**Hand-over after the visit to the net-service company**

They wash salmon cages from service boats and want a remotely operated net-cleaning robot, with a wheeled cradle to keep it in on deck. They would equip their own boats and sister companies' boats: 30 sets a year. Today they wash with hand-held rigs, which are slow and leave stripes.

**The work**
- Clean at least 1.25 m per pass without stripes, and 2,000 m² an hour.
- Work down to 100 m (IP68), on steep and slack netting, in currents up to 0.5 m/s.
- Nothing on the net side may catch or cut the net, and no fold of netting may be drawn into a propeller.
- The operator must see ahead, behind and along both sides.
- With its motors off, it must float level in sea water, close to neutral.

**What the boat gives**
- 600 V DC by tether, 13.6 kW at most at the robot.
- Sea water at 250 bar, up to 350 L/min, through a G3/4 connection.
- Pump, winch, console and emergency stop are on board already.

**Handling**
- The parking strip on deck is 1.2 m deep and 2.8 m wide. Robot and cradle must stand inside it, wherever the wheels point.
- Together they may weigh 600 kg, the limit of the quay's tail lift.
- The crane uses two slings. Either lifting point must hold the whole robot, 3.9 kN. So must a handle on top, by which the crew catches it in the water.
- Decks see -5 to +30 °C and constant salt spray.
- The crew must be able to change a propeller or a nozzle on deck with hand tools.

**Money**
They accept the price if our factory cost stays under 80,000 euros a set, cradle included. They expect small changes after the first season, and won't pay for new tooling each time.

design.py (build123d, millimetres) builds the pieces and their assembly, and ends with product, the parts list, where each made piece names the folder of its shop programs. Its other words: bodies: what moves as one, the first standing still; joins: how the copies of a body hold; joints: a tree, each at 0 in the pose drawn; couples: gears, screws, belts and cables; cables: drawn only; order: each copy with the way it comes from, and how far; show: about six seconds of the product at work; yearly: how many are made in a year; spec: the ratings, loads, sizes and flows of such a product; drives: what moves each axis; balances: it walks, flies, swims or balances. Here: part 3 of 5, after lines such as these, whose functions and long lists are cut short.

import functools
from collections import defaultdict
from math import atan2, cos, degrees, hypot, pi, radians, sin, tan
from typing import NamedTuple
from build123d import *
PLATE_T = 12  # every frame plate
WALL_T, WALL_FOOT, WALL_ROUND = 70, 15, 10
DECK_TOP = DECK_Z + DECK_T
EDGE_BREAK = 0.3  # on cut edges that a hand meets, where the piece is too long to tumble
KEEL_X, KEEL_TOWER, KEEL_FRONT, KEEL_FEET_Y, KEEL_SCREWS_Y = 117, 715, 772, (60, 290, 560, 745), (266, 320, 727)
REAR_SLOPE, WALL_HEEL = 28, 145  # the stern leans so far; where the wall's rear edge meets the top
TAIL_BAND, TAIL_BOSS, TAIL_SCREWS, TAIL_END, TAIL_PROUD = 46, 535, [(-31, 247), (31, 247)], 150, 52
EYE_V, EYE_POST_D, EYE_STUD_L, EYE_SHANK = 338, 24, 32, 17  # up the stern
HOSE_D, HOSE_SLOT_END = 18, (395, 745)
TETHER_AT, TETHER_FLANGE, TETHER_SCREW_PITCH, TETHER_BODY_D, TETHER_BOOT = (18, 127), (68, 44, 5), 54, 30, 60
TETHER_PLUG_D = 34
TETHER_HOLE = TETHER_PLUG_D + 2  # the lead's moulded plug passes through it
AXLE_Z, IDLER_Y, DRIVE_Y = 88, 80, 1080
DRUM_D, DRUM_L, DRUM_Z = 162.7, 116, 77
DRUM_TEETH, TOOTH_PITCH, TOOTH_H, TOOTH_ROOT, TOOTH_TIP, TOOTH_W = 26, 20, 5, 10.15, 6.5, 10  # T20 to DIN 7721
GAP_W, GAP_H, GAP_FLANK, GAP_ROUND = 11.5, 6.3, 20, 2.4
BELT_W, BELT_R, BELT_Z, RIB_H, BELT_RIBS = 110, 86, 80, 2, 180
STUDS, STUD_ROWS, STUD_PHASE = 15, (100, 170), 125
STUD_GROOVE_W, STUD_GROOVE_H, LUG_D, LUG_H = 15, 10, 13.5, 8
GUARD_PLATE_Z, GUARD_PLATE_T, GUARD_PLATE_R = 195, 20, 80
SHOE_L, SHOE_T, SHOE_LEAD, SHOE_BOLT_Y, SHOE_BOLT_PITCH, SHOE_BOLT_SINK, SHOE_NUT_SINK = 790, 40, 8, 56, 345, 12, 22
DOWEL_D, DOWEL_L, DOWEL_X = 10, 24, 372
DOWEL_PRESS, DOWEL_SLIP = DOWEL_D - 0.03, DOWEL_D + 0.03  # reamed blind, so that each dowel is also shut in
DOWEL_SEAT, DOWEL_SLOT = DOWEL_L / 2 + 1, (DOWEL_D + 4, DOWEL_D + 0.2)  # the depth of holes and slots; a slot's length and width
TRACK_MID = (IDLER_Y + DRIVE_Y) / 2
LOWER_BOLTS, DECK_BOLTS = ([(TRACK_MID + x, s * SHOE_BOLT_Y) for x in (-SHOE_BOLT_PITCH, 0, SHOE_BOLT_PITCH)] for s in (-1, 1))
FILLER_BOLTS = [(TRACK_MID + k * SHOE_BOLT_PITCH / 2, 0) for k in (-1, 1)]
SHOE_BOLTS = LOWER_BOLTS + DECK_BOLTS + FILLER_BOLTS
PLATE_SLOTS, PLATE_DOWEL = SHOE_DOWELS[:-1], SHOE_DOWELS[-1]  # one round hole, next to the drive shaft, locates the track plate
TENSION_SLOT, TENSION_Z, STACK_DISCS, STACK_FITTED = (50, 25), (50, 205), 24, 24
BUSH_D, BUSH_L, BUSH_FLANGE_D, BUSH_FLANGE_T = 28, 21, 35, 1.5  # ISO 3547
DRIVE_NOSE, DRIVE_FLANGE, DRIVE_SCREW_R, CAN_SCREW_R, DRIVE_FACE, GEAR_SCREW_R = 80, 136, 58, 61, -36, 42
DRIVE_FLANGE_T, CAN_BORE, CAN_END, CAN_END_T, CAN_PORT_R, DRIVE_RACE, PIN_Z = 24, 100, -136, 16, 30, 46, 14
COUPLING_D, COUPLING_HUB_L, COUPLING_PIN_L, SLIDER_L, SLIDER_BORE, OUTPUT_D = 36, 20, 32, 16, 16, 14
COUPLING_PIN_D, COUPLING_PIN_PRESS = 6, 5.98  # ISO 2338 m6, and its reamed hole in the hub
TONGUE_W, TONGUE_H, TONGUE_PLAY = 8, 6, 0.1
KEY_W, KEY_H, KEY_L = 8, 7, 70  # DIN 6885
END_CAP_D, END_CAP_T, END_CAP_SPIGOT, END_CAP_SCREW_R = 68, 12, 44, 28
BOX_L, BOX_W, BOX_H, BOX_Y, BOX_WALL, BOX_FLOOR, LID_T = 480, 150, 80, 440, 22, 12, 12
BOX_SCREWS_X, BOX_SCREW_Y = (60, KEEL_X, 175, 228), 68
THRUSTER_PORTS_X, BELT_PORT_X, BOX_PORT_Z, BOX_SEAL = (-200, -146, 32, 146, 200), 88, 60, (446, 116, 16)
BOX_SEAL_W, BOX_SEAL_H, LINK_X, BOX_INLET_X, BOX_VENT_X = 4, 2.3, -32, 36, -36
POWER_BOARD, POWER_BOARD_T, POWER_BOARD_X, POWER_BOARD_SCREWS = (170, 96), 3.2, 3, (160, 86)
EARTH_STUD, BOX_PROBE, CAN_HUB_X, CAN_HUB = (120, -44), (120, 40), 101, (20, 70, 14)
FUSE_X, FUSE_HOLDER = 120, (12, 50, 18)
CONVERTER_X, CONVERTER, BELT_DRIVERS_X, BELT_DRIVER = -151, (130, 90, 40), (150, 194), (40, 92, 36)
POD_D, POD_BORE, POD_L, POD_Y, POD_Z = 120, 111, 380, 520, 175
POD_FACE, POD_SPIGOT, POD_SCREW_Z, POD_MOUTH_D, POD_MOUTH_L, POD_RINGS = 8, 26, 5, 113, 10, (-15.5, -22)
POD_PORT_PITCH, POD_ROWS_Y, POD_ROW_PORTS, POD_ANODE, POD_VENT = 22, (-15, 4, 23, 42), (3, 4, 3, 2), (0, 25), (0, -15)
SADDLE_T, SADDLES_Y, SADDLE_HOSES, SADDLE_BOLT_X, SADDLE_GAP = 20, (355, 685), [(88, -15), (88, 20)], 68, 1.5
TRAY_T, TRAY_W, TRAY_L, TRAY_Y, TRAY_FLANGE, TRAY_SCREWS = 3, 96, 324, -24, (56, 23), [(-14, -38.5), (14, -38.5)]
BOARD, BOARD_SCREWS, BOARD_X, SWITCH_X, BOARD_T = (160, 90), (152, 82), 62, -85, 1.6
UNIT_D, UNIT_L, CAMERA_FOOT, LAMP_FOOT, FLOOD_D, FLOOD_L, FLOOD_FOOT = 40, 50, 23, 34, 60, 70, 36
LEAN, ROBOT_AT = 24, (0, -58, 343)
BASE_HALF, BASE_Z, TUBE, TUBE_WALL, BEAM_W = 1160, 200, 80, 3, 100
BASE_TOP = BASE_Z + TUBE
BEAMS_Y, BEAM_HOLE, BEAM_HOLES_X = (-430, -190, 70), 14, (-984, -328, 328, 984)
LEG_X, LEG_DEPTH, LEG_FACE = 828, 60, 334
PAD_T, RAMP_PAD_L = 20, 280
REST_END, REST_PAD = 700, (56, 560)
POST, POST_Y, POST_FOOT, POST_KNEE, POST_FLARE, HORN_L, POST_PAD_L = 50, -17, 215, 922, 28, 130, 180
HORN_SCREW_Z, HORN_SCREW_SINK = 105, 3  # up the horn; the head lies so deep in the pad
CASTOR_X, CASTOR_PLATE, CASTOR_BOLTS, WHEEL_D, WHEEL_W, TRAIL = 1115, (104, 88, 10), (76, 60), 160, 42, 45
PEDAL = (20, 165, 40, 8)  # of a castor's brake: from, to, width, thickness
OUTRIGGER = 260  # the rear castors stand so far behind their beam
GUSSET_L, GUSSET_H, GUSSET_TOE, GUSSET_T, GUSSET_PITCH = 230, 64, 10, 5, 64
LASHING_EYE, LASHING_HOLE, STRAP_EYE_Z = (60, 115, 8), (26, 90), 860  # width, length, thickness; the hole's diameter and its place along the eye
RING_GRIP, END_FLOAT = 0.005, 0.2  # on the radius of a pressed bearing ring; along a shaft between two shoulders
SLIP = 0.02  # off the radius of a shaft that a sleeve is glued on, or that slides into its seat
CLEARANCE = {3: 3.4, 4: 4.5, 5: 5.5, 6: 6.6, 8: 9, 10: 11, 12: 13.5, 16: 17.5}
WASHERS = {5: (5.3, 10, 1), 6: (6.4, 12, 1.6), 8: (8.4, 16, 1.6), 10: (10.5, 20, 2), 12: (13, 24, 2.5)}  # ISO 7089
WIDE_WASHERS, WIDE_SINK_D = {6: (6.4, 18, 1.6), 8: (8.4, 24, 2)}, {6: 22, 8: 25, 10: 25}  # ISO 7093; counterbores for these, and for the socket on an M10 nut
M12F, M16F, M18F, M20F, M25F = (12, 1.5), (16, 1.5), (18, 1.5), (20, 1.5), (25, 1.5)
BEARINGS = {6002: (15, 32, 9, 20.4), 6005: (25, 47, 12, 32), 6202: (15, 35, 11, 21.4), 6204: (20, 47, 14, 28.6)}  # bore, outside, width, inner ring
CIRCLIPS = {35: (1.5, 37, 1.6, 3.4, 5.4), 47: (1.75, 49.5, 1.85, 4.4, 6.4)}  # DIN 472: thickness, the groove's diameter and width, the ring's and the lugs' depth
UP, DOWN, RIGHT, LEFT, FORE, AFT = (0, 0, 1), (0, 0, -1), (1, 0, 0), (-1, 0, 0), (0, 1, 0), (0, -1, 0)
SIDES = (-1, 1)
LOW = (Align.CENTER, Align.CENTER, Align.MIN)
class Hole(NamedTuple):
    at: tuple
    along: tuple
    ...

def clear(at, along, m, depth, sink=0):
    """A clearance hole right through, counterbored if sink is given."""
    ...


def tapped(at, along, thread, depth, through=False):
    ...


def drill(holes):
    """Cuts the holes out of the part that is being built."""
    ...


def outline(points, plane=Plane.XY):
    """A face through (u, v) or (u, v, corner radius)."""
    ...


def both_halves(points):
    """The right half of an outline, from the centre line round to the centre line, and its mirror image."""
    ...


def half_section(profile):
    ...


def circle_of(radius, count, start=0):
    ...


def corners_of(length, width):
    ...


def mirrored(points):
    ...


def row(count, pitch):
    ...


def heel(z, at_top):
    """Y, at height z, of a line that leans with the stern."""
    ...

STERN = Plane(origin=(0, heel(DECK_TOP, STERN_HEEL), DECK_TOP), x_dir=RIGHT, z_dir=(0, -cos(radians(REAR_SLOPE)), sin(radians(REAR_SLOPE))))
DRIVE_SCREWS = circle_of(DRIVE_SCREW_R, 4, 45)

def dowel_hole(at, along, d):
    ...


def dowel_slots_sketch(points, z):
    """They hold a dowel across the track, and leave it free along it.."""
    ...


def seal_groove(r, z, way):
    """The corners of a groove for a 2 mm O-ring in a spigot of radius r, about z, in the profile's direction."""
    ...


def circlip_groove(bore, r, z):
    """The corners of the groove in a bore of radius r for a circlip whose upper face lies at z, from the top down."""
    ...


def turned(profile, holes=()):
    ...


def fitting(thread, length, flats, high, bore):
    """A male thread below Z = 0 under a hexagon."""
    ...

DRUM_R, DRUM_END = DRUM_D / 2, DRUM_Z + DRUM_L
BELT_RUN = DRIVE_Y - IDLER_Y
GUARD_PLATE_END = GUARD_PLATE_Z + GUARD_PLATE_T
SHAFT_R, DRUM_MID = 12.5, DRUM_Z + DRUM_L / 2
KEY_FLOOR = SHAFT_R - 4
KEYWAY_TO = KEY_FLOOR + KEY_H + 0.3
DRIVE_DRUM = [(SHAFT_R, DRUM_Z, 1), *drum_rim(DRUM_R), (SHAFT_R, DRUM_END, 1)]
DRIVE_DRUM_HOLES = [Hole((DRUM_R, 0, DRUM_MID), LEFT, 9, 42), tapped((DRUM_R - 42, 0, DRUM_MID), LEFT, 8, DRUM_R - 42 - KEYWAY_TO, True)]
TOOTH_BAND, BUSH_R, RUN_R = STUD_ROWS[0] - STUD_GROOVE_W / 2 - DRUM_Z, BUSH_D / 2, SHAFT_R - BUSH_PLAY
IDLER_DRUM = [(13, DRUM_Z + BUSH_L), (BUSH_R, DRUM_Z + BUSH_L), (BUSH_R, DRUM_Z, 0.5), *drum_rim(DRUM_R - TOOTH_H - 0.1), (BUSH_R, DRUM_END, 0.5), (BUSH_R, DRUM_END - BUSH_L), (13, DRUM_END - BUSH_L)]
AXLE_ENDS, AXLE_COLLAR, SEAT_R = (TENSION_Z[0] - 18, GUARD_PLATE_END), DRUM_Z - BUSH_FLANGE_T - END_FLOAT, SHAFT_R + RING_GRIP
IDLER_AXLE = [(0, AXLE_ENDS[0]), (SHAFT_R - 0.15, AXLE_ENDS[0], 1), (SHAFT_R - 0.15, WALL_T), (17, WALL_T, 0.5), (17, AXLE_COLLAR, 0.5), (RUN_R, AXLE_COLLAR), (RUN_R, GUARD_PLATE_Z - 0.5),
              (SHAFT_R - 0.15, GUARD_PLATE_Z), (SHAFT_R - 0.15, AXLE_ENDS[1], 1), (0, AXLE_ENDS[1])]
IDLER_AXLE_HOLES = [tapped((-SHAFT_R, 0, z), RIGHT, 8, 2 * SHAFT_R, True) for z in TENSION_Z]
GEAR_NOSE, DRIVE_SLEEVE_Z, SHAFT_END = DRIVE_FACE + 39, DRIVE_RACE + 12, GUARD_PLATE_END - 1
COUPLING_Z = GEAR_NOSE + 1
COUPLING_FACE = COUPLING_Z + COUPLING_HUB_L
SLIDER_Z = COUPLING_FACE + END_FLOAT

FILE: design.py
SHAFT_FACE, SHAFT_HEAD_R, SLOT_H = SLIDER_Z + SLIDER_L + END_FLOAT, 15, TONGUE_H + END_FLOAT
COUPLING_HUB = [(OUTPUT_D / 2 + 0.01, COUPLING_Z, 0.5), (COUPLING_D / 2, COUPLING_Z, 0.5), (COUPLING_D / 2, COUPLING_FACE + TONGUE_H, 0.5), (OUTPUT_D / 2 + 0.01, COUPLING_FACE + TONGUE_H)]
COUPLING_PIN_HOLES, OUTPUT_PIN_HOLES = ([Hole((0, COUPLING_D / 2, PIN_Z), AFT, d, COUPLING_D, True)] for d in (COUPLING_PIN_PRESS, COUPLING_PIN_D))
SLIDER = [(SLIDER_BORE / 2, SLIDER_Z), (COUPLING_D / 2, SLIDER_Z, 0.5), (COUPLING_D / 2, SLIDER_Z + SLIDER_L, 0.5), (SLIDER_BORE / 2, SLIDER_Z + SLIDER_L)]
DRIVE_SHAFT = [(0, SHAFT_FACE - TONGUE_H), (SHAFT_HEAD_R, SHAFT_FACE - TONGUE_H, 0.5), (SHAFT_HEAD_R, DRIVE_RACE, 0.3), (SEAT_R, DRIVE_RACE), (SEAT_R, DRIVE_SLEEVE_Z - 0.3), (SHAFT_R - SLIP, DRIVE_SLEEVE_Z),
               (SHAFT_R - SLIP, DRUM_END - 1), (RUN_R, DRUM_END), (RUN_R, SHAFT_END, 1), (0, SHAFT_END)]
DRIVE_TIP, CAN_SPIGOT_R, CAN_SEAL_Z, RACE_R = WALL_T + 4, CAN_BORE / 2 - 0.03, -DRIVE_FLANGE_T - 6, 23.5 - RING_GRIP
DRIVE_HOUSING = [(17, DRIVE_TIP - 7), (17, DRIVE_RACE + 14), (20, DRIVE_RACE + 14), (20, DRIVE_RACE + 12), (RACE_R, DRIVE_RACE + 12), *circlip_groove(47, RACE_R, DRIVE_RACE), (RACE_R, DRIVE_RACE - 7, 1),
                 (30.03, DRIVE_RACE - 7), (30.03, DRIVE_FACE, 0.5), (CAN_SPIGOT_R, DRIVE_FACE, 0.8), *seal_groove(CAN_SPIGOT_R, CAN_SEAL_Z, 1), (CAN_SPIGOT_R, -DRIVE_FLANGE_T),
                 (DRIVE_FLANGE / 2, -DRIVE_FLANGE_T, 0.5), (DRIVE_FLANGE / 2, 0, 0.5), (DRIVE_NOSE / 2, 0), (DRIVE_NOSE / 2, DRIVE_TIP, 1), (21, DRIVE_TIP, 0.5), (21, DRIVE_TIP - 7)]
GEAR_SCREWS, CAN_SCREWS = circle_of(GEAR_SCREW_R, 4), circle_of(CAN_SCREW_R, 4)
DRIVE_HOUSING_HOLES = ([tapped((*p, 0), DOWN, 8, 16) for p in DRIVE_SCREWS] + [tapped((*p, -DRIVE_FLANGE_T), UP, 6, 15) for p in CAN_SCREWS]
                       + [tapped((*p, DRIVE_FACE), UP, 4, 14) for p in GEAR_SCREWS])
CAN_FLANGE, GEAR_FLANGE = -DRIVE_FLANGE_T - 8, DRIVE_FACE - 8
MOTOR_CAN = [(M20F[0] / 2, CAN_END), (CAN_BORE / 2 + 4, CAN_END, 3), (CAN_BORE / 2 + 4, CAN_FLANGE), (DRIVE_FLANGE / 2, CAN_FLANGE, 0.5), (DRIVE_FLANGE / 2, -DRIVE_FLANGE_T, 0.5),
             (CAN_BORE / 2, -DRIVE_FLANGE_T, 0.8), (CAN_BORE / 2, CAN_END + CAN_END_T), (M20F[0] / 2, CAN_END + CAN_END_T)]
MOTOR_CAN_HOLES = ([clear((*p, CAN_FLANGE), UP, 6, 8) for p in CAN_SCREWS]
                   + [tapped((0, CAN_PORT_R, CAN_END), UP, M12F, CAN_END_T, True), tapped((0, -CAN_PORT_R, CAN_END), UP, 6, 10)])
END_CAP_SCREWS = circle_of(END_CAP_SCREW_R, 3)
END_CAP_FOOT, END_CAP_TOP = GUARD_PLATE_Z + 0.5, GUARD_PLATE_END + END_CAP_T
BEARING_CAP = [(BUSH_R, END_CAP_FOOT, 0.5), (END_CAP_SPIGOT / 2 - SLIP, END_CAP_FOOT, 1), (END_CAP_SPIGOT / 2 - SLIP, GUARD_PLATE_END), (END_CAP_D / 2, GUARD_PLATE_END),
               (END_CAP_D / 2, END_CAP_TOP, 1.5), (0, END_CAP_TOP), (0, SHAFT_END + 3), (13, SHAFT_END + 3), (13, SHAFT_END + 2), (BUSH_R, SHAFT_END + 2)]
BEARING_CAP_HOLES = [clear((*p, END_CAP_TOP), DOWN, 4, END_CAP_T, 5) for p in END_CAP_SCREWS]


def tooth_gap_sketch():
    """The gap at the top of the drum, run out beyond its rim."""
    flank = tan(radians(GAP_FLANK))
    return outline(both_halves([(GAP_W / 2 - GAP_H * flank, DRUM_R - GAP_H, GAP_ROUND), (GAP_W / 2 + 3 * flank, DRUM_R + 3)]))


def make_drive_drum():
    with BuildPart() as drum:
        revolve(half_section(DRIVE_DRUM), Axis.Z)
        with BuildSketch(Plane.XY.offset(DRUM_Z), Plane.XY.offset(DRUM_END - TOOTH_BAND)):
            with PolarLocations(0, DRUM_TEETH):
                add(tooth_gap_sketch())
        extrude(amount=TOOTH_BAND, mode=Mode.SUBTRACT)
        with Locations((0, 0, DRUM_Z)):
            Box(KEYWAY_TO, KEY_W, DRUM_L, align=(Align.MIN, Align.CENTER, Align.MIN), mode=Mode.SUBTRACT)
        drill(DRIVE_DRUM_HOLES)
    return drum.part


def make_idler_drum():
    return turned(IDLER_DRUM)


def make_idler_axle():
    """Two screws pull it aft in its slots through disc springs, which keep 700 N in each run of the belt as the walls shrink and creep."""
    return turned(IDLER_AXLE, IDLER_AXLE_HOLES)


def make_bush():
    """Runs in the sea, which lubricates it. Drawn with its oversize."""
    return turned([(SHAFT_R, 0, 0.3), (BUSH_FLANGE_D / 2, 0), (BUSH_FLANGE_D / 2, BUSH_FLANGE_T), (BUSH_R + 0.03, BUSH_FLANGE_T), (BUSH_R + 0.03, BUSH_L, 0.5), (SHAFT_R, BUSH_L, 0.3)])


def make_spring_stack():
    """24 discs in series, 33.6 long when free. One piece as fitted."""
    disc = STACK_FITTED / STACK_DISCS
    return turned([(4.1, 0), *[(10 - 0.5 * (k % 2), k * disc) for k in range(STACK_DISCS + 1)], (4.1, STACK_FITTED)])


def key_sketch(play=0):
    with BuildSketch(Plane.YZ.offset(KEY_FLOOR)) as sketch:
        with Locations((0, DRUM_MID)):
            SlotOverall(KEY_L + play, KEY_W, rotation=90)
    return sketch.sketch


def beside_tongue(z, turn):
    """What is cut away on both sides of a tongue whose foot is at z."""
    with BuildSketch(Plane.XY.offset(z)) as sketch:
        Rectangle(2 * COUPLING_D, 2 * COUPLING_D)
        Rectangle(2 * COUPLING_D, TONGUE_W - TONGUE_PLAY, rotation=turn, mode=Mode.SUBTRACT)
    return sketch.sketch


def make_drive_shaft():
    """It runs in the 6005 and the outer bush alone. Its tongue lies in the coupling's slider."""
    with BuildPart() as shaft:
        revolve(half_section(DRIVE_SHAFT), Axis.Z)
        extrude(key_sketch(0.4), KEY_H, dir=RIGHT, mode=Mode.SUBTRACT)
        extrude(beside_tongue(SHAFT_FACE, 90), TONGUE_H, dir=DOWN, mode=Mode.SUBTRACT)
    return shaft.part


def make_coupling_hub():
    """Pinned on the gearmotor's output."""
    with BuildPart() as hub:
        revolve(half_section(COUPLING_HUB), Axis.Z)
        extrude(beside_tongue(COUPLING_FACE, 0), TONGUE_H, dir=UP, mode=Mode.SUBTRACT)
        drill(COUPLING_PIN_HOLES)
    return hub.part


def make_coupling_slider():
    """The greased middle of an Oldham coupling. It floats on two crossed tongues, so the gearmotor feels torque and none of the belt's pull."""
    with BuildPart() as slider:
        revolve(half_section(SLIDER), Axis.Z)
        with Locations((0, 0, SLIDER_Z)):
            Box(2 * COUPLING_D, TONGUE_W, 2 * SLOT_H, mode=Mode.SUBTRACT)
        with Locations((0, 0, SLIDER_Z + SLIDER_L)):
            Box(TONGUE_W, 2 * COUPLING_D, 2 * SLOT_H, mode=Mode.SUBTRACT)
    return slider.part


def make_key():
    with BuildPart() as key:
        extrude(key_sketch(), KEY_H, dir=RIGHT)
    return key.part


def make_drive_housing():
    """The 6005 is held between its shoulder and a circlip, which takes the sea's push on the shaft."""
    return turned(DRIVE_HOUSING, DRIVE_HOUSING_HOLES)


def make_motor_can():
    return turned(MOTOR_CAN, MOTOR_CAN_HOLES)


def make_bearing_cap():
    return turned(BEARING_CAP, BEARING_CAP_HOLES)


GEARMOTOR_END, OUTPUT_FOOT, OUTPUT_END = DRIVE_FACE - 72, GEAR_NOSE - 13, GEAR_NOSE + 30


def make_gearmotor():
    return turned([(0, GEARMOTOR_END), (37, GEARMOTOR_END, 2), (37, GEAR_FLANGE), (48, GEAR_FLANGE), (48, DRIVE_FACE), (30, DRIVE_FACE), (30, GEAR_NOSE, 1), (OUTPUT_D / 2 + 0.05, GEAR_NOSE),
                   (OUTPUT_D / 2 + 0.05, OUTPUT_FOOT), (0, OUTPUT_FOOT)], [clear((*p, DRIVE_FACE), DOWN, 4, 8) for p in GEAR_SCREWS])


def make_gearmotor_output():
    return turned([(0, OUTPUT_FOOT + 0.1), (OUTPUT_D / 2, OUTPUT_FOOT + 0.1), (OUTPUT_D / 2, OUTPUT_END, 0.5), (0, OUTPUT_END)], OUTPUT_PIN_HOLES)

def guard_plate_holes():
    return ([clear((*p, GUARD_PLATE_END), DOWN, 10, GUARD_PLATE_T, SHOE_BOLT_SINK) for p in SHOE_BOLTS] + [dowel_hole((*PLATE_DOWEL, GUARD_PLATE_Z), UP, DOWEL_SLIP)]
            + [tapped((DRIVE_Y + x, y, GUARD_PLATE_END), DOWN, 4, GUARD_PLATE_T, True) for x, y in END_CAP_SCREWS]
            + [clear((IDLER_Y - GUARD_PLATE_R, 0, TENSION_Z[1]), RIGHT, 8, GUARD_PLATE_R)])


def guard_plate_sketch():
    with BuildSketch() as sketch:
        with Locations((TRACK_MID, 0)):
            SlotCenterToCenter(BELT_RUN, 2 * GUARD_PLATE_R)
        with Locations((DRIVE_Y, 0)):
            Circle(END_CAP_SPIGOT / 2, mode=Mode.SUBTRACT)
        with Locations((IDLER_Y, 0)):
            SlotOverall(*TENSION_SLOT, mode=Mode.SUBTRACT)
    return sketch.sketch


def make_track_plate():
    with BuildPart() as plate:
        extrude(Plane.XY.offset(GUARD_PLATE_Z) * guard_plate_sketch(), GUARD_PLATE_T, dir=UP)
        extrude(dowel_slots_sketch(PLATE_SLOTS, GUARD_PLATE_Z), DOWEL_SEAT, dir=UP, mode=Mode.SUBTRACT)
        drill(guard_plate_holes())
    return plate.part


SHOE_FACE = DRUM_R - 0.5
SHOE_HOLES = ([clear((x - TRACK_MID, y, GUARD_PLATE_Z), DOWN, 10, GUARD_PLATE_Z - WALL_T) for x, y in DECK_BOLTS]
              + [dowel_hole((s * DOWEL_X, SHOE_BOLT_Y, z), along, DOWEL_PRESS) for s in SIDES for z, along in ((WALL_T, UP), (GUARD_PLATE_Z, DOWN))])


def make_belt_shoe():
    """Backs a run of the belt, and spaces the track plate from the wall. Its four dowels enter both, and keep the drive shaft's two bearings in line."""
    with BuildPart() as shoe:
        with Locations((0, SHOE_FACE, WALL_T)):
            Box(SHOE_L, SHOE_T, GUARD_PLATE_Z - WALL_T, align=(Align.CENTER, Align.MAX, Align.MIN))
        chamfer(shoe.edges().filter_by(Axis.Z).group_by(Axis.Y)[-1], SHOE_LEAD)
        with Locations(*[(0, SHOE_FACE, z) for z in STUD_ROWS]):
            Box(SHOE_L, 2 * STUD_GROOVE_H, STUD_GROOVE_W, mode=Mode.SUBTRACT)
        for z, side in zip(STUD_ROWS, (Align.MAX, Align.MIN)):  # the teeth's lanes
            with Locations((0, SHOE_FACE, z)):
                Box(SHOE_L, 2 * TOOTH_H, BELT_W, align=(Align.CENTER, Align.CENTER, side), mode=Mode.SUBTRACT)
        drill(SHOE_HOLES)
    return shoe.part


TRACK_FLOAT = (SHOE_L, 2 * (SHOE_FACE - SHOE_T) - 1, GUARD_PLATE_Z - WALL_T)
TRACK_FLOAT_HOLES = [clear((x - TRACK_MID, y, TRACK_FLOAT[2] / 2), DOWN, 10, TRACK_FLOAT[2]) for x, y in FILLER_BOLTS]


def make_track_float():
    with BuildPart() as block:
        Box(*TRACK_FLOAT)
        drill(TRACK_FLOAT_HOLES)
    return block.part


BOX_SCREWS = [(s * x, t * BOX_SCREW_Y) for x in BOX_SCREWS_X for s in SIDES for t in SIDES]
POWER_BOARD_POSTS = [(POWER_BOARD_X + x, y) for x, y in corners_of(*POWER_BOARD_SCREWS)]
CONVERTER_FEET = [(CONVERTER_X + s * (CONVERTER[0] / 2 - 6), 0) for s in SIDES]
BELT_DRIVER_FEET = [(x, s * (BELT_DRIVER[1] / 2 - 6)) for x in BELT_DRIVERS_X for s in SIDES]
FUSE_FEET = [(FUSE_X, s * (FUSE_HOLDER[1] / 2 - 6)) for s in SIDES]
CAN_HUB_FEET = [(CAN_HUB_X, s * (CAN_HUB[1] / 2 - 6)) for s in SIDES]
UNIT_FEET = CONVERTER_FEET + BELT_DRIVER_FEET + FUSE_FEET + CAN_HUB_FEET
# Each voltage has a connector of its own size, so that no plug fits a wrong socket.
BOX_PORTS = [(x, "Motor connector", M16F) for x in THRUSTER_PORTS_X] + [(s * BELT_PORT_X, "Belt connector", M20F) for s in SIDES] + [(LINK_X, "Pod connector", M12F)]
BOX_ROOM = (BOX_L - 2 * BOX_WALL, BOX_W - 2 * BOX_WALL, 11)


def power_box_holes():
    return ([clear((x, y, BOX_H), DOWN, 6, BOX_H) if abs(x) == KEEL_X else tapped((x, y, BOX_H), DOWN, 6, 16) for x, y in BOX_SCREWS]
            + [tapped((*p, BOX_FLOOR), DOWN, 3, 7) for p in POWER_BOARD_POSTS + UNIT_FEET] + [tapped((*EARTH_STUD, BOX_FLOOR), DOWN, 4, 8)]
            + [tapped((x, BOX_W / 2, BOX_PORT_Z), AFT, thread, BOX_WALL, True) for x, _, thread in BOX_PORTS]
            + [tapped((x, -BOX_W / 2, BOX_PORT_Z), FORE, thread, BOX_WALL, True) for x, thread in ((BOX_INLET_X, M25F), (BOX_VENT_X, M12F))])


def box_seal_sketch(width):
    length, across, radius = BOX_SEAL
    with BuildSketch() as sketch:
        RectangleRounded(length + width, across + width, radius + width / 2)
        RectangleRounded(length - width, across - width, radius - width / 2, mode=Mode.SUBTRACT)
    return sketch.sketch


def make_power_box():
    with BuildPart() as box:
        with BuildSketch():
            RectangleRounded(BOX_L, BOX_W, 12)
        extrude(amount=BOX_H)
        with BuildSketch(Plane.XY.offset(BOX_FLOOR)):
            RectangleRounded(*BOX_ROOM)
        extrude(amount=BOX_H, mode=Mode.SUBTRACT)
        extrude(Plane.XY.offset(BOX_H) * box_seal_sketch(BOX_SEAL_W), BOX_SEAL_H, dir=DOWN, mode=Mode.SUBTRACT)
        drill(power_box_holes())
    return box.part


LID_HOLES = [clear((*p, LID_T), DOWN, 6, LID_T) for p in BOX_SCREWS]


def make_power_lid():
    with BuildPart() as lid:
        with BuildSketch():
            RectangleRounded(BOX_L, BOX_W, 12)
        extrude(amount=LID_T)
        drill(LID_HOLES)
    return lid.part


def make_lid_seal():
    with BuildPart() as seal:
        with BuildSketch(mode=Mode.PRIVATE) as path:
            RectangleRounded(*BOX_SEAL)
        with BuildSketch(Plane.YZ):
            with Locations((BOX_SEAL[1] / 2, 0)):
                Circle(1.5)
        sweep(path=path.sketch.face().outer_wire())
    return seal.part


def bare_board(size, screws, thickness):
    with BuildPart() as board:
        with BuildSketch():
            Rectangle(*size)
            with Locations(*corners_of(*screws)):
                Circle(1.6, mode=Mode.SUBTRACT)
        extrude(amount=thickness)
    return board.part


def make_power_board():
    return bare_board(POWER_BOARD, POWER_BOARD_SCREWS, POWER_BOARD_T)


def make_control_board():
    return bare_board(BOARD, BOARD_SCREWS, BOARD_T)


def module(length, width, high, feet):
    """A cased unit on a base plate 3 thick, with a screw hole at each foot."""
    along_x = abs(feet[0][0]) > 0
    with BuildPart() as unit:
        Box(length, width, 3, align=LOW)
        Box(length - 24 * along_x, width - 24 * (not along_x), high, align=LOW)
        drill([clear((*p, 3), DOWN, 3, 3) for p in feet])
    return unit.part


SWITCH = (100, 70, 24)
SWITCH_FEET = [(s * (SWITCH[0] / 2 - 6), 0) for s in SIDES]


def make_converter():
    return module(*CONVERTER, [(x - CONVERTER_X, y) for x, y in CONVERTER_FEET])


def make_belt_driver():
    return module(*BELT_DRIVER, [(0, y) for _, y in BELT_DRIVER_FEET[:2]])


def make_fuse_holder():
    return module(*FUSE_HOLDER, [(0, y) for _, y in FUSE_FEET])


def make_can_hub():
    return module(*CAN_HUB, [(0, y) for _, y in CAN_HUB_FEET])


def make_ethernet_switch():
    return module(*SWITCH, SWITCH_FEET)


LUG_RING_T = 1.5


def make_earth_lug():
    with BuildPart() as lug:
        with BuildSketch():
            Circle(4)
            Rectangle(4, 8, align=(Align.CENTER, Align.MIN))
            Circle(2.15, mode=Mode.SUBTRACT)
        extrude(amount=LUG_RING_T)
        with Locations((0, 11, 2.5)):
            Cylinder(2.4, 10, rotation=(90, 0, 0))
    return lug.part


SPACER_H = 6


def make_board_spacer():
    return turned([(1.7, 0), (3, 0), (3, SPACER_H), (1.7, SPACER_H)])


POD_R, POD_SPIGOT_R, POD_PILOT_R = POD_D / 2, POD_BORE / 2 - 0.04, POD_MOUTH_D / 2 - 0.1
POD_SCREW_WAYS = circle_of(1, 3, 90)
# Each mouth is wider than the seals, which so pass its screw holes untouched.
POD_MOUTH = [(POD_R, POD_L / 2), (POD_MOUTH_D / 2, POD_L / 2, 0.5), (POD_MOUTH_D / 2, POD_L / 2 - POD_MOUTH_L), (POD_BORE / 2, POD_L / 2 - POD_MOUTH_L - 3),
             (POD_BORE / 2, POD_L / 2 - POD_SPIGOT - 2), (POD_R - 5, POD_L / 2 - POD_SPIGOT - 3)]
POD_TUBE = POD_MOUTH + [(r, -z, *rest) for r, z, *rest in reversed(POD_MOUTH)]
POD_TUBE_HOLES = [clear((POD_R * u, POD_R * v, s * (POD_L / 2 - POD_SCREW_Z)), (-u, -v, 0), 4, 5) for u, v in POD_SCREW_WAYS for s in SIDES]
POD_CAP = [(0, -POD_SPIGOT), (POD_SPIGOT_R, -POD_SPIGOT, 0.8), *seal_groove(POD_SPIGOT_R, POD_RINGS[1], 1), *seal_groove(POD_SPIGOT_R, POD_RINGS[0], 1), (POD_SPIGOT_R, -POD_MOUTH_L),
           (POD_PILOT_R, 1 - POD_MOUTH_L), (POD_PILOT_R, 0), (POD_R + 2, 0, 0.5), (POD_R + 2, POD_FACE, 1), (0, POD_FACE)]
POD_PORTS = [(x, y) for y, count in zip(POD_ROWS_Y, POD_ROW_PORTS) for x in row(count, POD_PORT_PITCH)]
SENSOR_PORT = (POD_PORT_PITCH / 2, POD_ROWS_Y[1])


def pod_cap_holes(ports):
    return ([Hole((*p, POD_FACE), DOWN, 8, POD_FACE + POD_SPIGOT, True) for p in ports] + [tapped((*p, POD_FACE), DOWN, M12F, 12) for p in ports]
            + [tapped((POD_PILOT_R * u, POD_PILOT_R * v, -POD_SCREW_Z), (-u, -v, 0), 4, 8) for u, v in POD_SCREW_WAYS])


POD_CAP_HOLES = pod_cap_holes(POD_PORTS) + [tapped((*p, -POD_SPIGOT), UP, 4, 10) for p in TRAY_SCREWS]
POD_REAR_CAP_HOLES = pod_cap_holes([POD_VENT]) + [tapped((*POD_ANODE, POD_FACE), DOWN, 6, 10)]


def make_pod_cap():
    """Carries the tray and every connector: all is wired on the bench, and slides into the tube as one."""
    return turned(POD_CAP, POD_CAP_HOLES)


def make_pod_rear_cap():
    return turned(POD_CAP, POD_REAR_CAP_HOLES)


def make_pod_tube():
    return turned(POD_TUBE, POD_TUBE_HOLES)


BOARD_POSTS = [(BOARD_X + x, y) for x, y in corners_of(*BOARD_SCREWS)]
TRAY_HOLES = [tapped((*p, TRAY_T), DOWN, 3, TRAY_T, True) for p in BOARD_POSTS + [(SWITCH_X + x, y) for x, y in SWITCH_FEET]]
TRAY_FRONT = POD_L / 2 - POD_SPIGOT
TRAY_FLAT, TRAY_FOOT = TRAY_FRONT - 2 * TRAY_T, TRAY_Y - TRAY_T / 2


def tray_sketch():
    return outline([(TRAY_FRONT - TRAY_L, -TRAY_W / 2, 4), (TRAY_FLAT, -TRAY_W / 2), (TRAY_FLAT, TRAY_W / 2), (TRAY_FRONT - TRAY_L, TRAY_W / 2, 4)])


def make_pod_tray():
    """Its flange is screwed to the front cap; its edges slide in the tube."""
    width, high = TRAY_FLANGE
    with BuildPart() as tray:
        extrude(tray_sketch(), TRAY_T, dir=UP)
        with BuildSketch(Plane.XZ):
            with Locations((TRAY_FLAT, -TRAY_T)):
                Circle(2 * TRAY_T)
                Circle(TRAY_T, mode=Mode.SUBTRACT)
                Rectangle(2 * TRAY_T, 2 * TRAY_T, align=Align.MIN, mode=Mode.INTERSECT)
            with Locations((TRAY_FRONT, -TRAY_T)):
                Rectangle(TRAY_T, high - 2 * TRAY_T, align=Align.MAX)
        extrude(amount=width / 2, both=True)
        drill(TRAY_HOLES + [clear((TRAY_FRONT, x, y - TRAY_FOOT), LEFT, 4, TRAY_T) for x, y in TRAY_SCREWS])
    return tray.part


SADDLE_H = POD_Z - DECK_TOP
SADDLE_HOLES = ([tapped((s * SADDLE_HOSES[0][0], -SADDLE_H, SADDLE_T / 2), FORE, 6, 18) for s in SIDES]
                + [tapped((s * SADDLE_BOLT_X, 0, SADDLE_T / 2), AFT, 6, 23) for s in SIDES])
POD_STRAP_HOLES = [clear((s * SADDLE_BOLT_X, SADDLE_H, SADDLE_T / 2), AFT, 6, SADDLE_H - SADDLE_GAP) for s in SIDES]


def saddle_sketch(upper):
    """One half of the pod's clamp. Four hoses are laid into its slots before it is closed."""
    (x, low), (_, high) = SADDLE_HOSES
    with BuildSketch() as sketch:
        RectangleRounded(2 * KEEL_X - PLATE_T - 1, 2 * SADDLE_H, 6)
        Circle(POD_R, mode=Mode.SUBTRACT)
        with Locations(*mirrored([(x, (low + high) / 2)])):
            SlotCenterToCenter(high - low, HOSE_D + 6, rotation=90, mode=Mode.SUBTRACT)
        with Locations((0, SADDLE_GAP if upper else 0)):
            Rectangle(2 * KEEL_X, POD_D, align=(Align.CENTER, Align.MIN if upper else Align.MAX), mode=Mode.INTERSECT)
    return sketch.sketch


def make_pod_saddle():
    with BuildPart() as saddle:
        extrude(saddle_sketch(False), SADDLE_T, dir=UP)
        drill(SADDLE_HOLES)
    return saddle.part


def make_pod_strap():
    with BuildPart() as strap:
        extrude(saddle_sketch(True), SADDLE_T, dir=UP)
        drill(POD_STRAP_HOLES)
    return strap.part


def subsea_unit(d, length, foot, dome):
    """A sealed camera or lamp that looks along +X, hanging from its foot at Z = 0."""
    r, half = d / 2, length / 2
    with BuildPart() as unit:
        with BuildSketch(Plane.XY.offset(-foot)):
            with BuildLine():
                Polyline((half, r - 5), (half, r - 2), (half - 2, r), (2 - half, r), (-half, r - 2), (-half, 0), (half + dome, 0))
                TangentArc((half + dome, 0), (half, r - 5), tangent=FORE)
            make_face()
        revolve(axis=Axis((0, 0, -foot), RIGHT))
        Box(22, 16, foot, align=(Align.CENTER, Align.CENTER, Align.MAX))
        drill([Hole((0, 0, 0), DOWN, 6, 12)])
    return unit.part


def make_camera():
    return subsea_unit(UNIT_D, UNIT_L, CAMERA_FOOT, 8)


def make_lamp():
    return subsea_unit(UNIT_D, UNIT_L, LAMP_FOOT, 3)


def make_floodlight():
    return subsea_unit(FLOOD_D, FLOOD_L, FLOOD_FOOT, 5)


def make_tether_socket():
    """Moulded in one with its lead and boot, so that it needs no dry side."""
    length, width, thick = TETHER_FLANGE
    r, spigot = TETHER_BODY_D / 2, TETHER_HOLE / 2 - 0.5
    with BuildPart() as socket:
        with BuildSketch():
            RectangleRounded(length, width, 6)
        extrude(amount=thick)
        revolve(half_section([(0, -TETHER_BOOT), (10, -TETHER_BOOT), (r, -30), (r, -PLATE_T), (spigot, -PLATE_T, 1), (spigot, 0), (r, 0), (r, 34, 1), (12, 34), (12, 16), (0, 16)]), Axis.Z)
        drill([clear((x, 0, thick), DOWN, 5, thick) for x in row(2, TETHER_SCREW_PITCH)])
    return socket.part


MOTOR_PLUG_L, POD_PLUG_L, TETHER_PLUG_L, STUD_L = 42, 38, 80, 8


def connector(thread, flats, d, length):
    """A water-blocked bulkhead half with its moulded plug on, as one piece."""
    with BuildPart() as pair:
        add(fitting(thread, STUD_L, flats, 6, 0))
        revolve(half_section([(0, 6), (thread[0] / 2, 6), (thread[0] / 2, 9), (d / 2, 9, 1), (d / 2, length - 10, 1), (0.36 * d, length - 10), (0.3 * d, length), (0, length)]), Axis.Z)
    return pair.part


def make_tether_connector():
    return connector(M25F, 32, TETHER_PLUG_D, TETHER_PLUG_L)


def make_motor_connector():
    return connector(M16F, 19, 22, MOTOR_PLUG_L)


def make_belt_connector():
    return connector(M20F, 24, 26, MOTOR_PLUG_L)


def make_pod_connector():
    return connector(M12F, 15, 16, POD_PLUG_L)


def make_button_anode():
    return turned([(0, -8), (3, -8, 0.6), (3, 0), (15, 0), (15, 12, 3), (0, 12)])


def make_leak_probe():
    with BuildPart() as probe:
        Box(18, 8, 3, align=LOW)
    return probe.part


def make_depth_sensor():
    return fitting(M12F, 9, 17, 14, 0)


def make_vent_plug():
    return fitting(M12F, 9, 17, 6, 0)


EYE_POST_TOP, EYE_FLATS, EYE_FLATS_W, EYE_FLATS_Z = TAIL_PROUD + 1, 21, 14, 40
EYE_POST = [(0, -EYE_STUD_L), (6, -EYE_STUD_L, 1.2), (6, -4), (4.7, -4), (4.7, 0), (EYE_POST_D / 2, 0, 0.5), (EYE_POST_D / 2, EYE_POST_TOP, 0.5), (0, EYE_POST_TOP)]
EYE_POST_HOLES = [tapped((0, 0, EYE_POST_TOP), DOWN, 10, EYE_SHANK + 3)]


def make_eye_post():
    """Seats the tether's eye on metal, and takes its pull to the stern frame.."""
    with BuildPart() as post:
        revolve(half_section(EYE_POST), Axis.Z)
        with Locations(*[(s * EYE_FLATS, 0, EYE_FLATS_Z) for s in SIDES]):
            Box(EYE_FLATS, EYE_POST_D, EYE_FLATS_W, mode=Mode.SUBTRACT)
        drill(EYE_POST_HOLES)
    return post.part


def make_eye_bolt():
    """DIN 580 M10."""
    with BuildPart() as eye:
        Cylinder(5, EYE_SHANK, align=(Align.CENTER, Align.CENTER, Align.MAX))
        Cylinder(12.5, 8, align=LOW)
        with Locations((0, 0, 23)):
            Torus(17.5, 5, rotation=(90, 0, 0))
    return eye.part


# ======== Cradle
class Member(NamedTuple):
    """A length of section along Z. Its ends are mitred about Y."""
    w: float
    h: float
    length: float
    start: float = 0
    end: float = 0
    wall: float = TUBE_WALL


ROBOT = Pos(*ROBOT_AT) * Rot(90 - LEAN, 0, 0)
RAMP_HEEL = WALL_HEEL - PAD_T / cos(radians(REAR_SLOPE))
RAMP_ANGLE = LEAN + REAR_SLOPE


def height_of(y, z):
    """How high a point of the robot's frame stands over the floor."""
    return ROBOT_AT[2] + y * cos(radians(LEAN)) + z * sin(radians(LEAN))


def foot_of(z):
    """The robot's Y at which a line along it, at its height z, meets the top of the base."""
    return (BASE_TOP - height_of(0, z)) / cos(radians(LEAN))


LEG_Z, REST_Z = LEG_FACE - LEG_DEPTH / 2, WALL_FOOT - PAD_T - TUBE / 2
RAMP_START = (heel(LEG_FACE - LEG_DEPTH, RAMP_HEEL) - TUBE / 2 / cos(radians(REAR_SLOPE)), LEG_FACE - LEG_DEPTH)
PAD_SHIFT = (POST + PAD_T) / 2 * tan(radians(POST_FLARE / 2))
BEAM = Member(BEAM_W, TUBE, 2 * (BASE_HALF - TUBE))
SIDE_BEAM = Member(TUBE, TUBE, BEAMS_Y[2] - BEAMS_Y[0] + BEAM_W - 2 * TUBE_WALL)
SILL = Member(TUBE, TUBE, BEAMS_Y[2] - BEAMS_Y[1] - BEAM_W)
LEG = Member(LEG_DEPTH, TUBE, heel(LEG_Z, RAMP_HEEL) - foot_of(LEG_Z), -LEAN, REAR_SLOPE)
RAMP = Member(TUBE, TUBE, (height_of(*RAMP_START) - BASE_TOP) / sin(radians(RAMP_ANGLE)), -REAR_SLOPE, 90 - RAMP_ANGLE)
BACK_REST = Member(TUBE, TUBE, REST_END - foot_of(REST_Z), -LEAN)
GUIDE_POST = Member(POST, POST, POST_KNEE - POST_FOOT, 0, -POST_FLARE / 2)
GUIDE_HORN = Member(POST, POST, HORN_L, POST_FLARE / 2)
POST_PAD = Member(PAD_T, POST, POST_PAD_L, 0, -POST_FLARE / 2, 0)
HORN_PAD = Member(PAD_T, POST, HORN_L + PAD_SHIFT, POST_FLARE / 2, 0, 0)
RAMP_PAD = Member(PAD_T, TUBE - 8, RAMP_PAD_L, wall=0)
BACK_PAD = Member(PAD_T, *REST_PAD, wall=0)
TUBE_CORNER = 5
BEAM_HOLES = [Hole((-20, s * TUBE / 2, BEAM.length / 2 + x), (0, -s, 0), BEAM_HOLE, TUBE_WALL, True, 0, BEAM_HOLE + 2 * EDGE_BREAK) for s in SIDES for x in BEAM_HOLES_X]
HORN_HOLES = [tapped((-POST / 2, 0, HORN_SCREW_Z), RIGHT, 6, TUBE_WALL, True)]
HORN_PAD_HOLES = [Hole((-PAD_T / 2, 0, HORN_SCREW_Z + PAD_SHIFT), RIGHT, CLEARANCE[6], PAD_T, True, 0, 2.25 * 6 + 2 * HORN_SCREW_SINK)]


def sawn(member, holes=()):
    w, h, length, start, end, wall = member
    with BuildPart() as piece:
        with BuildSketch(Plane.XY.offset(-w)):
            if wall:
                RectangleRounded(w, h, TUBE_CORNER)
                RectangleRounded(w - 2 * wall, h - 2 * wall, TUBE_CORNER - wall, mode=Mode.SUBTRACT)
            else:
                Rectangle(w, h)
        extrude(amount=length + 2 * w)
        split(bisect_by=Plane(origin=(0, 0, 0), z_dir=(-tan(radians(start)), 0, 1)))
        split(bisect_by=Plane(origin=(0, 0, length), z_dir=(tan(radians(end)), 0, -1)))
        drill(holes)
    return piece.part


def make_base_beam():
    """What runs in by the holes on top drains by those beneath them."""
    return sawn(BEAM, BEAM_HOLES)


def make_middle_beam():
    return sawn(BEAM)


def make_side_beam():
    return sawn(SIDE_BEAM)


def make_sill():
    return sawn(SILL)


def make_leg():
    return sawn(LEG)


def make_ramp():
    return sawn(RAMP)


def make_back_rest():
    return sawn(BACK_REST)


def make_guide_post():
    """Its foot stays open, and drains it."""
    with BuildPart() as post:
        add(sawn(GUIDE_POST))
        chamfer(post.faces().sort_by(Axis.Z)[0].edges(), EDGE_BREAK)
    return post.part


def make_guide_horn():
    return sawn(GUIDE_HORN, HORN_HOLES)


def make_post_pad():
    return sawn(POST_PAD)


def make_horn_pad():
    return sawn(HORN_PAD, HORN_PAD_HOLES)


def make_ramp_pad():
    return sawn(RAMP_PAD)


def make_back_pad():
    return sawn(BACK_PAD)


def end_plate(size):
    with BuildPart() as plate:
        with BuildSketch():
            RectangleRounded(size, size, TUBE_CORNER)
        extrude(amount=TUBE_WALL)
    return plate.part


def make_tube_cap():
    return end_plate(TUBE)


def make_horn_cap():
    return end_plate(POST)


CASTOR_HOLES = [tapped((*p, 0), UP, 8, CASTOR_PLATE[2], True) for p in corners_of(*CASTOR_BOLTS)]
CASTOR_TOP = BASE_Z - CASTOR_PLATE[2]


def make_castor_plate():
    with BuildPart() as plate:
        with BuildSketch():
            RectangleRounded(*CASTOR_PLATE[:2], 6)
        extrude(amount=CASTOR_PLATE[2])
        drill(CASTOR_HOLES)
    return plate.part


def make_outrigger_plate():
    with BuildPart() as plate:
        with BuildSketch():
            with Locations((0, -OUTRIGGER / 2)):
                RectangleRounded(CASTOR_PLATE[0], CASTOR_PLATE[1] + OUTRIGGER, 6)
        extrude(amount=CASTOR_PLATE[2])
        drill(CASTOR_HOLES)
    return plate.part


def make_gusset():
    """Two stiffen each outrigger.."""
    with BuildPart() as gusset:
        extrude(outline([(0, 0), (GUSSET_L, 0), (GUSSET_L, GUSSET_TOE, 4), (0, GUSSET_H)]), GUSSET_T, dir=UP)
    return gusset.part


def make_lashing_eye():
    """Welded flat on a tube's side. Four hold the cradle to the deck, and two take the strap that holds the robot."""
    width, length, thick = LASHING_EYE
    with BuildPart() as eye:
        with BuildSketch():
            add(outline([(-width / 2, 0), (width / 2, 0), (width / 2, length, 25), (-width / 2, length, 25)]))
            with Locations((0, LASHING_HOLE[1])):
                Circle(LASHING_HOLE[0] / 2, mode=Mode.SUBTRACT)
        extrude(amount=thick / 2, both=True)
    return eye.part


def make_castor_head():
    with BuildPart() as head:
        with BuildSketch(Plane.XY.offset(CASTOR_TOP)):
            RectangleRounded(CASTOR_PLATE[0] - 4, CASTOR_PLATE[1] - 4, 8)
            with Locations(*corners_of(*CASTOR_BOLTS)):
                Circle(CLEARANCE[8] / 2, mode=Mode.SUBTRACT)
        extrude(amount=-4)
        revolve(half_section([(0, CASTOR_TOP - 4), (0, CASTOR_TOP - 24), (14, CASTOR_TOP - 24), (14, CASTOR_TOP - 20.1), (8, CASTOR_TOP - 20.1), (8, CASTOR_TOP - 12), (32, CASTOR_TOP - 12, 2),
                              (32, CASTOR_TOP - 4)]), Axis.Z)
    return head.part


def make_castor_fork():
    """The wheel trails toward +Y, and the brake's pedal reaches out over it."""
    crown, half, axle = CASTOR_TOP - 12.1, WHEEL_W / 2 + 4, WHEEL_D / 2
    cheek = outline([(-24, crown - 4), (24, crown - 4), (TRAIL + 22, axle - 16, 16), (TRAIL - 14, axle - 16, 16), (-24, crown - 40, 30)], Plane.YZ.offset(half))
    with BuildPart() as fork:
        extrude(cheek, 4, dir=RIGHT)
        with BuildSketch(Plane.YZ.offset(half + 4)):
            with Locations((TRAIL, axle)):
                RegularPolygon(11, 6)
        extrude(amount=8)
        mirror(about=Plane.YZ)
        revolve(half_section([(8.05, crown - 7.9), (38, crown - 7.9), (38, crown, 3), (8.05, crown)]), Axis.Z)
        with Locations((0, TRAIL, axle)):
            Cylinder(6, 2 * half, rotation=(0, 90, 0))
        start, end, width, thick = PEDAL
        with BuildSketch(Plane.XY.offset(crown - 14)):
            with Locations((0, (start + end) / 2)):
                RectangleRounded(width, end - start, 8)
        extrude(amount=thick)
    return fork.part


def make_castor_wheel():
    r, half = WHEEL_D / 2, WHEEL_W / 2
    side = [(6.05, half + 3.8), (20, half + 3.8), (24, 9, 3), (r - 22, 9, 3), (r - 18, half), (r, half, 13)]
    with BuildPart() as wheel:
        revolve(outline(side + [(p[0], -p[1], *p[2:]) for p in reversed(side)], Plane.XZ), Axis.Z)
    return wheel.part


# ======== Standard parts
def make_screw(kind, m, length):
    head_d = {"Cap": {3: 5.5, 4: 7, 5: 8.5, 6: 10, 8: 13, 10: 16}, "Button": {4: 7.6, 5: 9.5, 6: 10.5}, "Countersunk": {4: 8.96, 6: 13.44, 8: 17.92, 10: 22.4}, "Hex": {8: 13}, "Tapping": {4.2: 8}, "Set": {8: 8}}[kind][m]
    r, top = head_d / 2, {"Cap": m, "Button": 0.55 * m, "Hex": 0.66 * m, "Tapping": 3.1}.get(kind, 0)
    head = {"Cap": [(m / 2, 0), (r, 0), (r, top, m / 10)], "Button": [(m / 2, 0), (r, 0), (r, 0.15 * top), (0.8 * r, 0.6 * top), (0.42 * r, top)], "Tapping": [(m / 2, 0), (r, 0), (r, top, 1)],
            "Countersunk": [(m / 2, m / 2 - r), (r, 0)]}.get(kind, [(m / 2, 0)])
    with BuildPart() as screw:
        revolve(half_section([(0, -length), (m / 2, -length, min(0.6, m / 8)), *head, (0, head[-1][1])]), Axis.Z)
        if kind == "Hex":
            with BuildSketch():
                RegularPolygon(r, 6, major_radius=False)
            extrude(amount=top)
        else:
            with BuildSketch(Plane.XY.offset(top)):
                RegularPolygon(m * (0.4 if kind == "Cap" else 0.28), 6, major_radius=False)
            extrude(amount=-0.45 * m, mode=Mode.SUBTRACT)
    return screw.part


def make_threaded_rod(m, length):
    return turned([(0, -length), (m / 2, -length, 0.6), (m / 2, 0), (0, 0)])


def make_washer(m, sizes=WASHERS):
    bore, outside, thick = sizes[m]
    return turned([(bore / 2, 0), (outside / 2, 0), (outside / 2, thick), (bore / 2, thick)])


def make_lock_nut(m):
    flats, high, total = {8: (13, 6.8, 9.2), 10: (16, 8.4, 11.4), 12: (18, 10.8, 14.4)}[m]
    with BuildPart() as nut:
        with BuildSketch():
            RegularPolygon(flats / 2, 6, major_radius=False)
        extrude(amount=high)
        Cylinder(flats / 2 - 0.5, total, align=LOW)
        Cylinder(m / 2, total, align=LOW, mode=Mode.SUBTRACT)
    return nut.part


def make_inner_ring(number):
    bore, _, width, ring = BEARINGS[number]
    return turned([(bore / 2, 0, 0.3), (ring / 2, 0), (ring / 2, width), (bore / 2, width, 0.3)])


def make_outer_ring(number):
    _, outside, width, ring = BEARINGS[number]
    return turned([(ring / 2 + 0.05, 0), (outside / 2, 0, 0.3), (outside / 2, width, 0.3), (ring / 2 + 0.05, width)])


def make_o_ring(bore, cord=2):
    with BuildPart() as ring:
        Torus((bore + cord) / 2, cord / 2)
    return ring.part


def make_circlip(bore):
    """As it sits in its groove, below Z = 0."""
    thick, groove, _, depth, lug = CIRCLIPS[bore]
    r = groove / 2
    eyes = circle_of(r - lug / 2 - 0.5, 1, 22) + circle_of(r - lug / 2 - 0.5, 1, -22)
    with BuildPart() as clip:
        with BuildSketch():
            Circle(r)
            with Locations((depth / 5, 0)):
                Circle(r - depth * 4 / 5, mode=Mode.SUBTRACT)
            with Locations(*eyes):
                Circle(lug / 2 - 0.5)
                Circle(1.25, mode=Mode.SUBTRACT)
            with Locations((r, 0)):
                Rectangle(groove / 2, groove / 5, mode=Mode.SUBTRACT)
        extrude(amount=-thick)
    return clip.part


def make_shaft_seal(bore, outside, width):
    """The main lip's open side looks toward +Z; a second lip stands behind it."""
    a, b = bore / 2, outside / 2
    return turned([(a, 0), (b, 0, 0.4), (b, width), (b - 1.5, width), (b - 1.5, 2), (a + 2.2, 2), (a + 2.2, width - 1.5), (a, width - 1.5), (a, width - 3), (a + 1, 1.8), (a, 0.8)])


SLEEVES = {"Motor sleeve": (15, 20, 23), "Stem sleeve": (15, 20, 15), "Spindle sleeve": (25, 30, 13), "Drive sleeve": (25, 30, 17)}


def make_sleeve(name):
    """A lip seal's hard track. It is glued on after the bearing is pressed, so nothing is forced across it."""
    bore, outside, length = SLEEVES[name]
    return turned([(bore / 2, 0), (outside / 2, 0, 0.5), (outside / 2, length, 0.5), (bore / 2, length)])


def make_pin(d, length):
    return turned([(0, 0), (d / 2, 0, d / 10), (d / 2, length, d / 10), (0, length)])


# ======== Where each copy goes, and in what order
PLACES, BODIES, JOINS, JOINTS, DRIVES, COUPLES, CABLES = defaultdict(list), defaultdict(list), [], [], [], [], []
ROOM = Location()
ON_STERN = ROBOT * STERN.location
SCREW_STANDARDS = {"Cap": "ISO4762 M", "Button": "ISO7380 M", "Countersunk": "ISO10642 M", "Hex": "ISO4017 M", "Set": "ISO4026 M", "Tapping": "TAPPING "}
SCREWS, EARTH = {}, "green and yellow rubber"


def seat(origin, z_dir=UP, x_dir=None):
    return Plane(origin=origin, x_dir=x_dir, z_dir=z_dir).location


def upright(x):
    """The frame of an upright plate whose thickness starts at x."""
    return ROBOT * Plane.YZ.offset(x).location


def point(frame, p=(0, 0, 0)):
    return [round(v, 3) for v in (frame * Pos(*p)).position]


def way(frame, direction):
    return [round(v, 6) for v in (frame * Pos(*direction)).position - frame.position]


def fit(piece, place, body=None):
    """Adds a copy, and gives its name."""
    PLACES[piece].append(place)
    name = f"{piece}-{len(PLACES[piece])}"
    if body:
        BODIES[body].append(name)
    return name


def put(names, frame=None, direction=UP, travel=300):
    step = {"put": [names] if isinstance(names, str) else list(names)}
    return step | {"from": way(frame, direction), "travel": travel} if frame else step


def group(name, steps, frame=None, direction=UP, travel=300):
    return [{"group": name, "steps": steps}, put("@" + name, frame, direction, travel)]


def screw_in(kind, m, length, frame, points, along, body=None):
    """Screws whose heads bear at the points, and the step that drives them."""
    piece = f"{kind} screw M{m}x{length}" if kind != "Tapping" else f"Tapping screw {m}x{length}"
    SCREWS[piece] = f"{SCREW_STANDARDS[kind]}{m}x{length}"
    back = tuple(-v for v in along)
    return put([fit(piece, frame * seat(p, back), body) for p in points], frame, back, length + 3)


def on_washers(kind, m, length, frame, points, along, travel=0, wide=False):
    """The same on plastics: a washer goes in first."""
    back, travel = tuple(-v for v in along), travel or length + 3
    washer, (_, _, thick) = (f"Wide washer M{m}", WIDE_WASHERS[m]) if wide else (f"Washer M{m}", WASHERS[m])
    heads = [tuple(Vector(p) + Vector(back) * thick) for p in points]
    return [put([fit(washer, frame * seat(p, back)) for p in points], frame, back, travel), screw_in(kind, m, length, frame, heads, along) | {"travel": travel}]


def in_moves(step, frame, *moves):
    """The same step with a way in of several straight moves, from its place outward."""
    return {"put": step["put"], "path": [way(frame, move) for move in moves]}


def at_z(points, z):
    return [(*p, z) for p in points]


def join(kind, piece, *others):
    JOINS.extend([piece, other, kind] for other in others)


def hinge(name, frame, p=(0, 0, 0), on="hull", axis=UP):
    JOINTS.append({"name": name, "type": "hinge", "on": on, "moves": name, "at": point(frame, p), "axis": way(frame, axis)})


def bearing(number, place, inner_body, outer_body, shaft, housing=None):
    """Both rings of a ball bearing, pressed on its shaft."""
    inner, outer = fit(f"Bearing {number} inner ring", place, inner_body), fit(f"Bearing {number} outer ring", place, outer_body)
    join("press", inner, shaft)
    if housing:
        join("press", outer, housing)
    return [inner, outer]


def sleeve(piece, frame, z, body, shaft, direction, travel):
    """The step that glues a seal's track on its shaft."""
    track = fit(piece, frame * Pos(0, 0, z), body)
    join("glue", track, shaft)
    return put(track, frame, direction, travel)


def hose_end(piece, port):
    """The step that screws a hose's end on the adapter in this port."""
    return put([fit(piece, port), fit("Hose nut", port)], port, UP, 15)


def sprung(piece, place, body=None):
    """The step that stretches or springs a ring into its groove."""
    return put(fit(piece, place, body)) | {"in_place": "opened"}


def sealed(name, piece, frame, rings):
    """The steps that stretch O-rings over a spigot."""
    return [put(piece), *[sprung(name, frame * Pos(0, 0, z)) for z in rings]]

def cable(d, frame, *corners, finish="black rubber", bend=0):
    """Straight runs between the corners, which are rounded to the bend, or to a little over three diameters."""
    spots = [Vector(*p) for p in corners]
    runs = [(b - a).normalized() for a, b in zip(spots, spots[1:])]
    through, radius = [(spots[0], runs[0])], bend or 3.2 * d
    for p, a, b in zip(spots[1:], runs, runs[1:]):
        half = radians(a.get_angle(b)) / 2
        if half > 0.01:
            middle = p + (b - a).normalized() * radius * (1 / cos(half) - 1)
            through += [(p - a * radius * tan(half), a), (middle, (a + b).normalized()), (p + b * radius * tan(half), b)]
    through.append((spots[-1], runs[-1]))
    CABLES.append({"d": d, "finish": finish, "through": [["hull", point(frame, p), way(frame, direction)] for p, direction in through]})
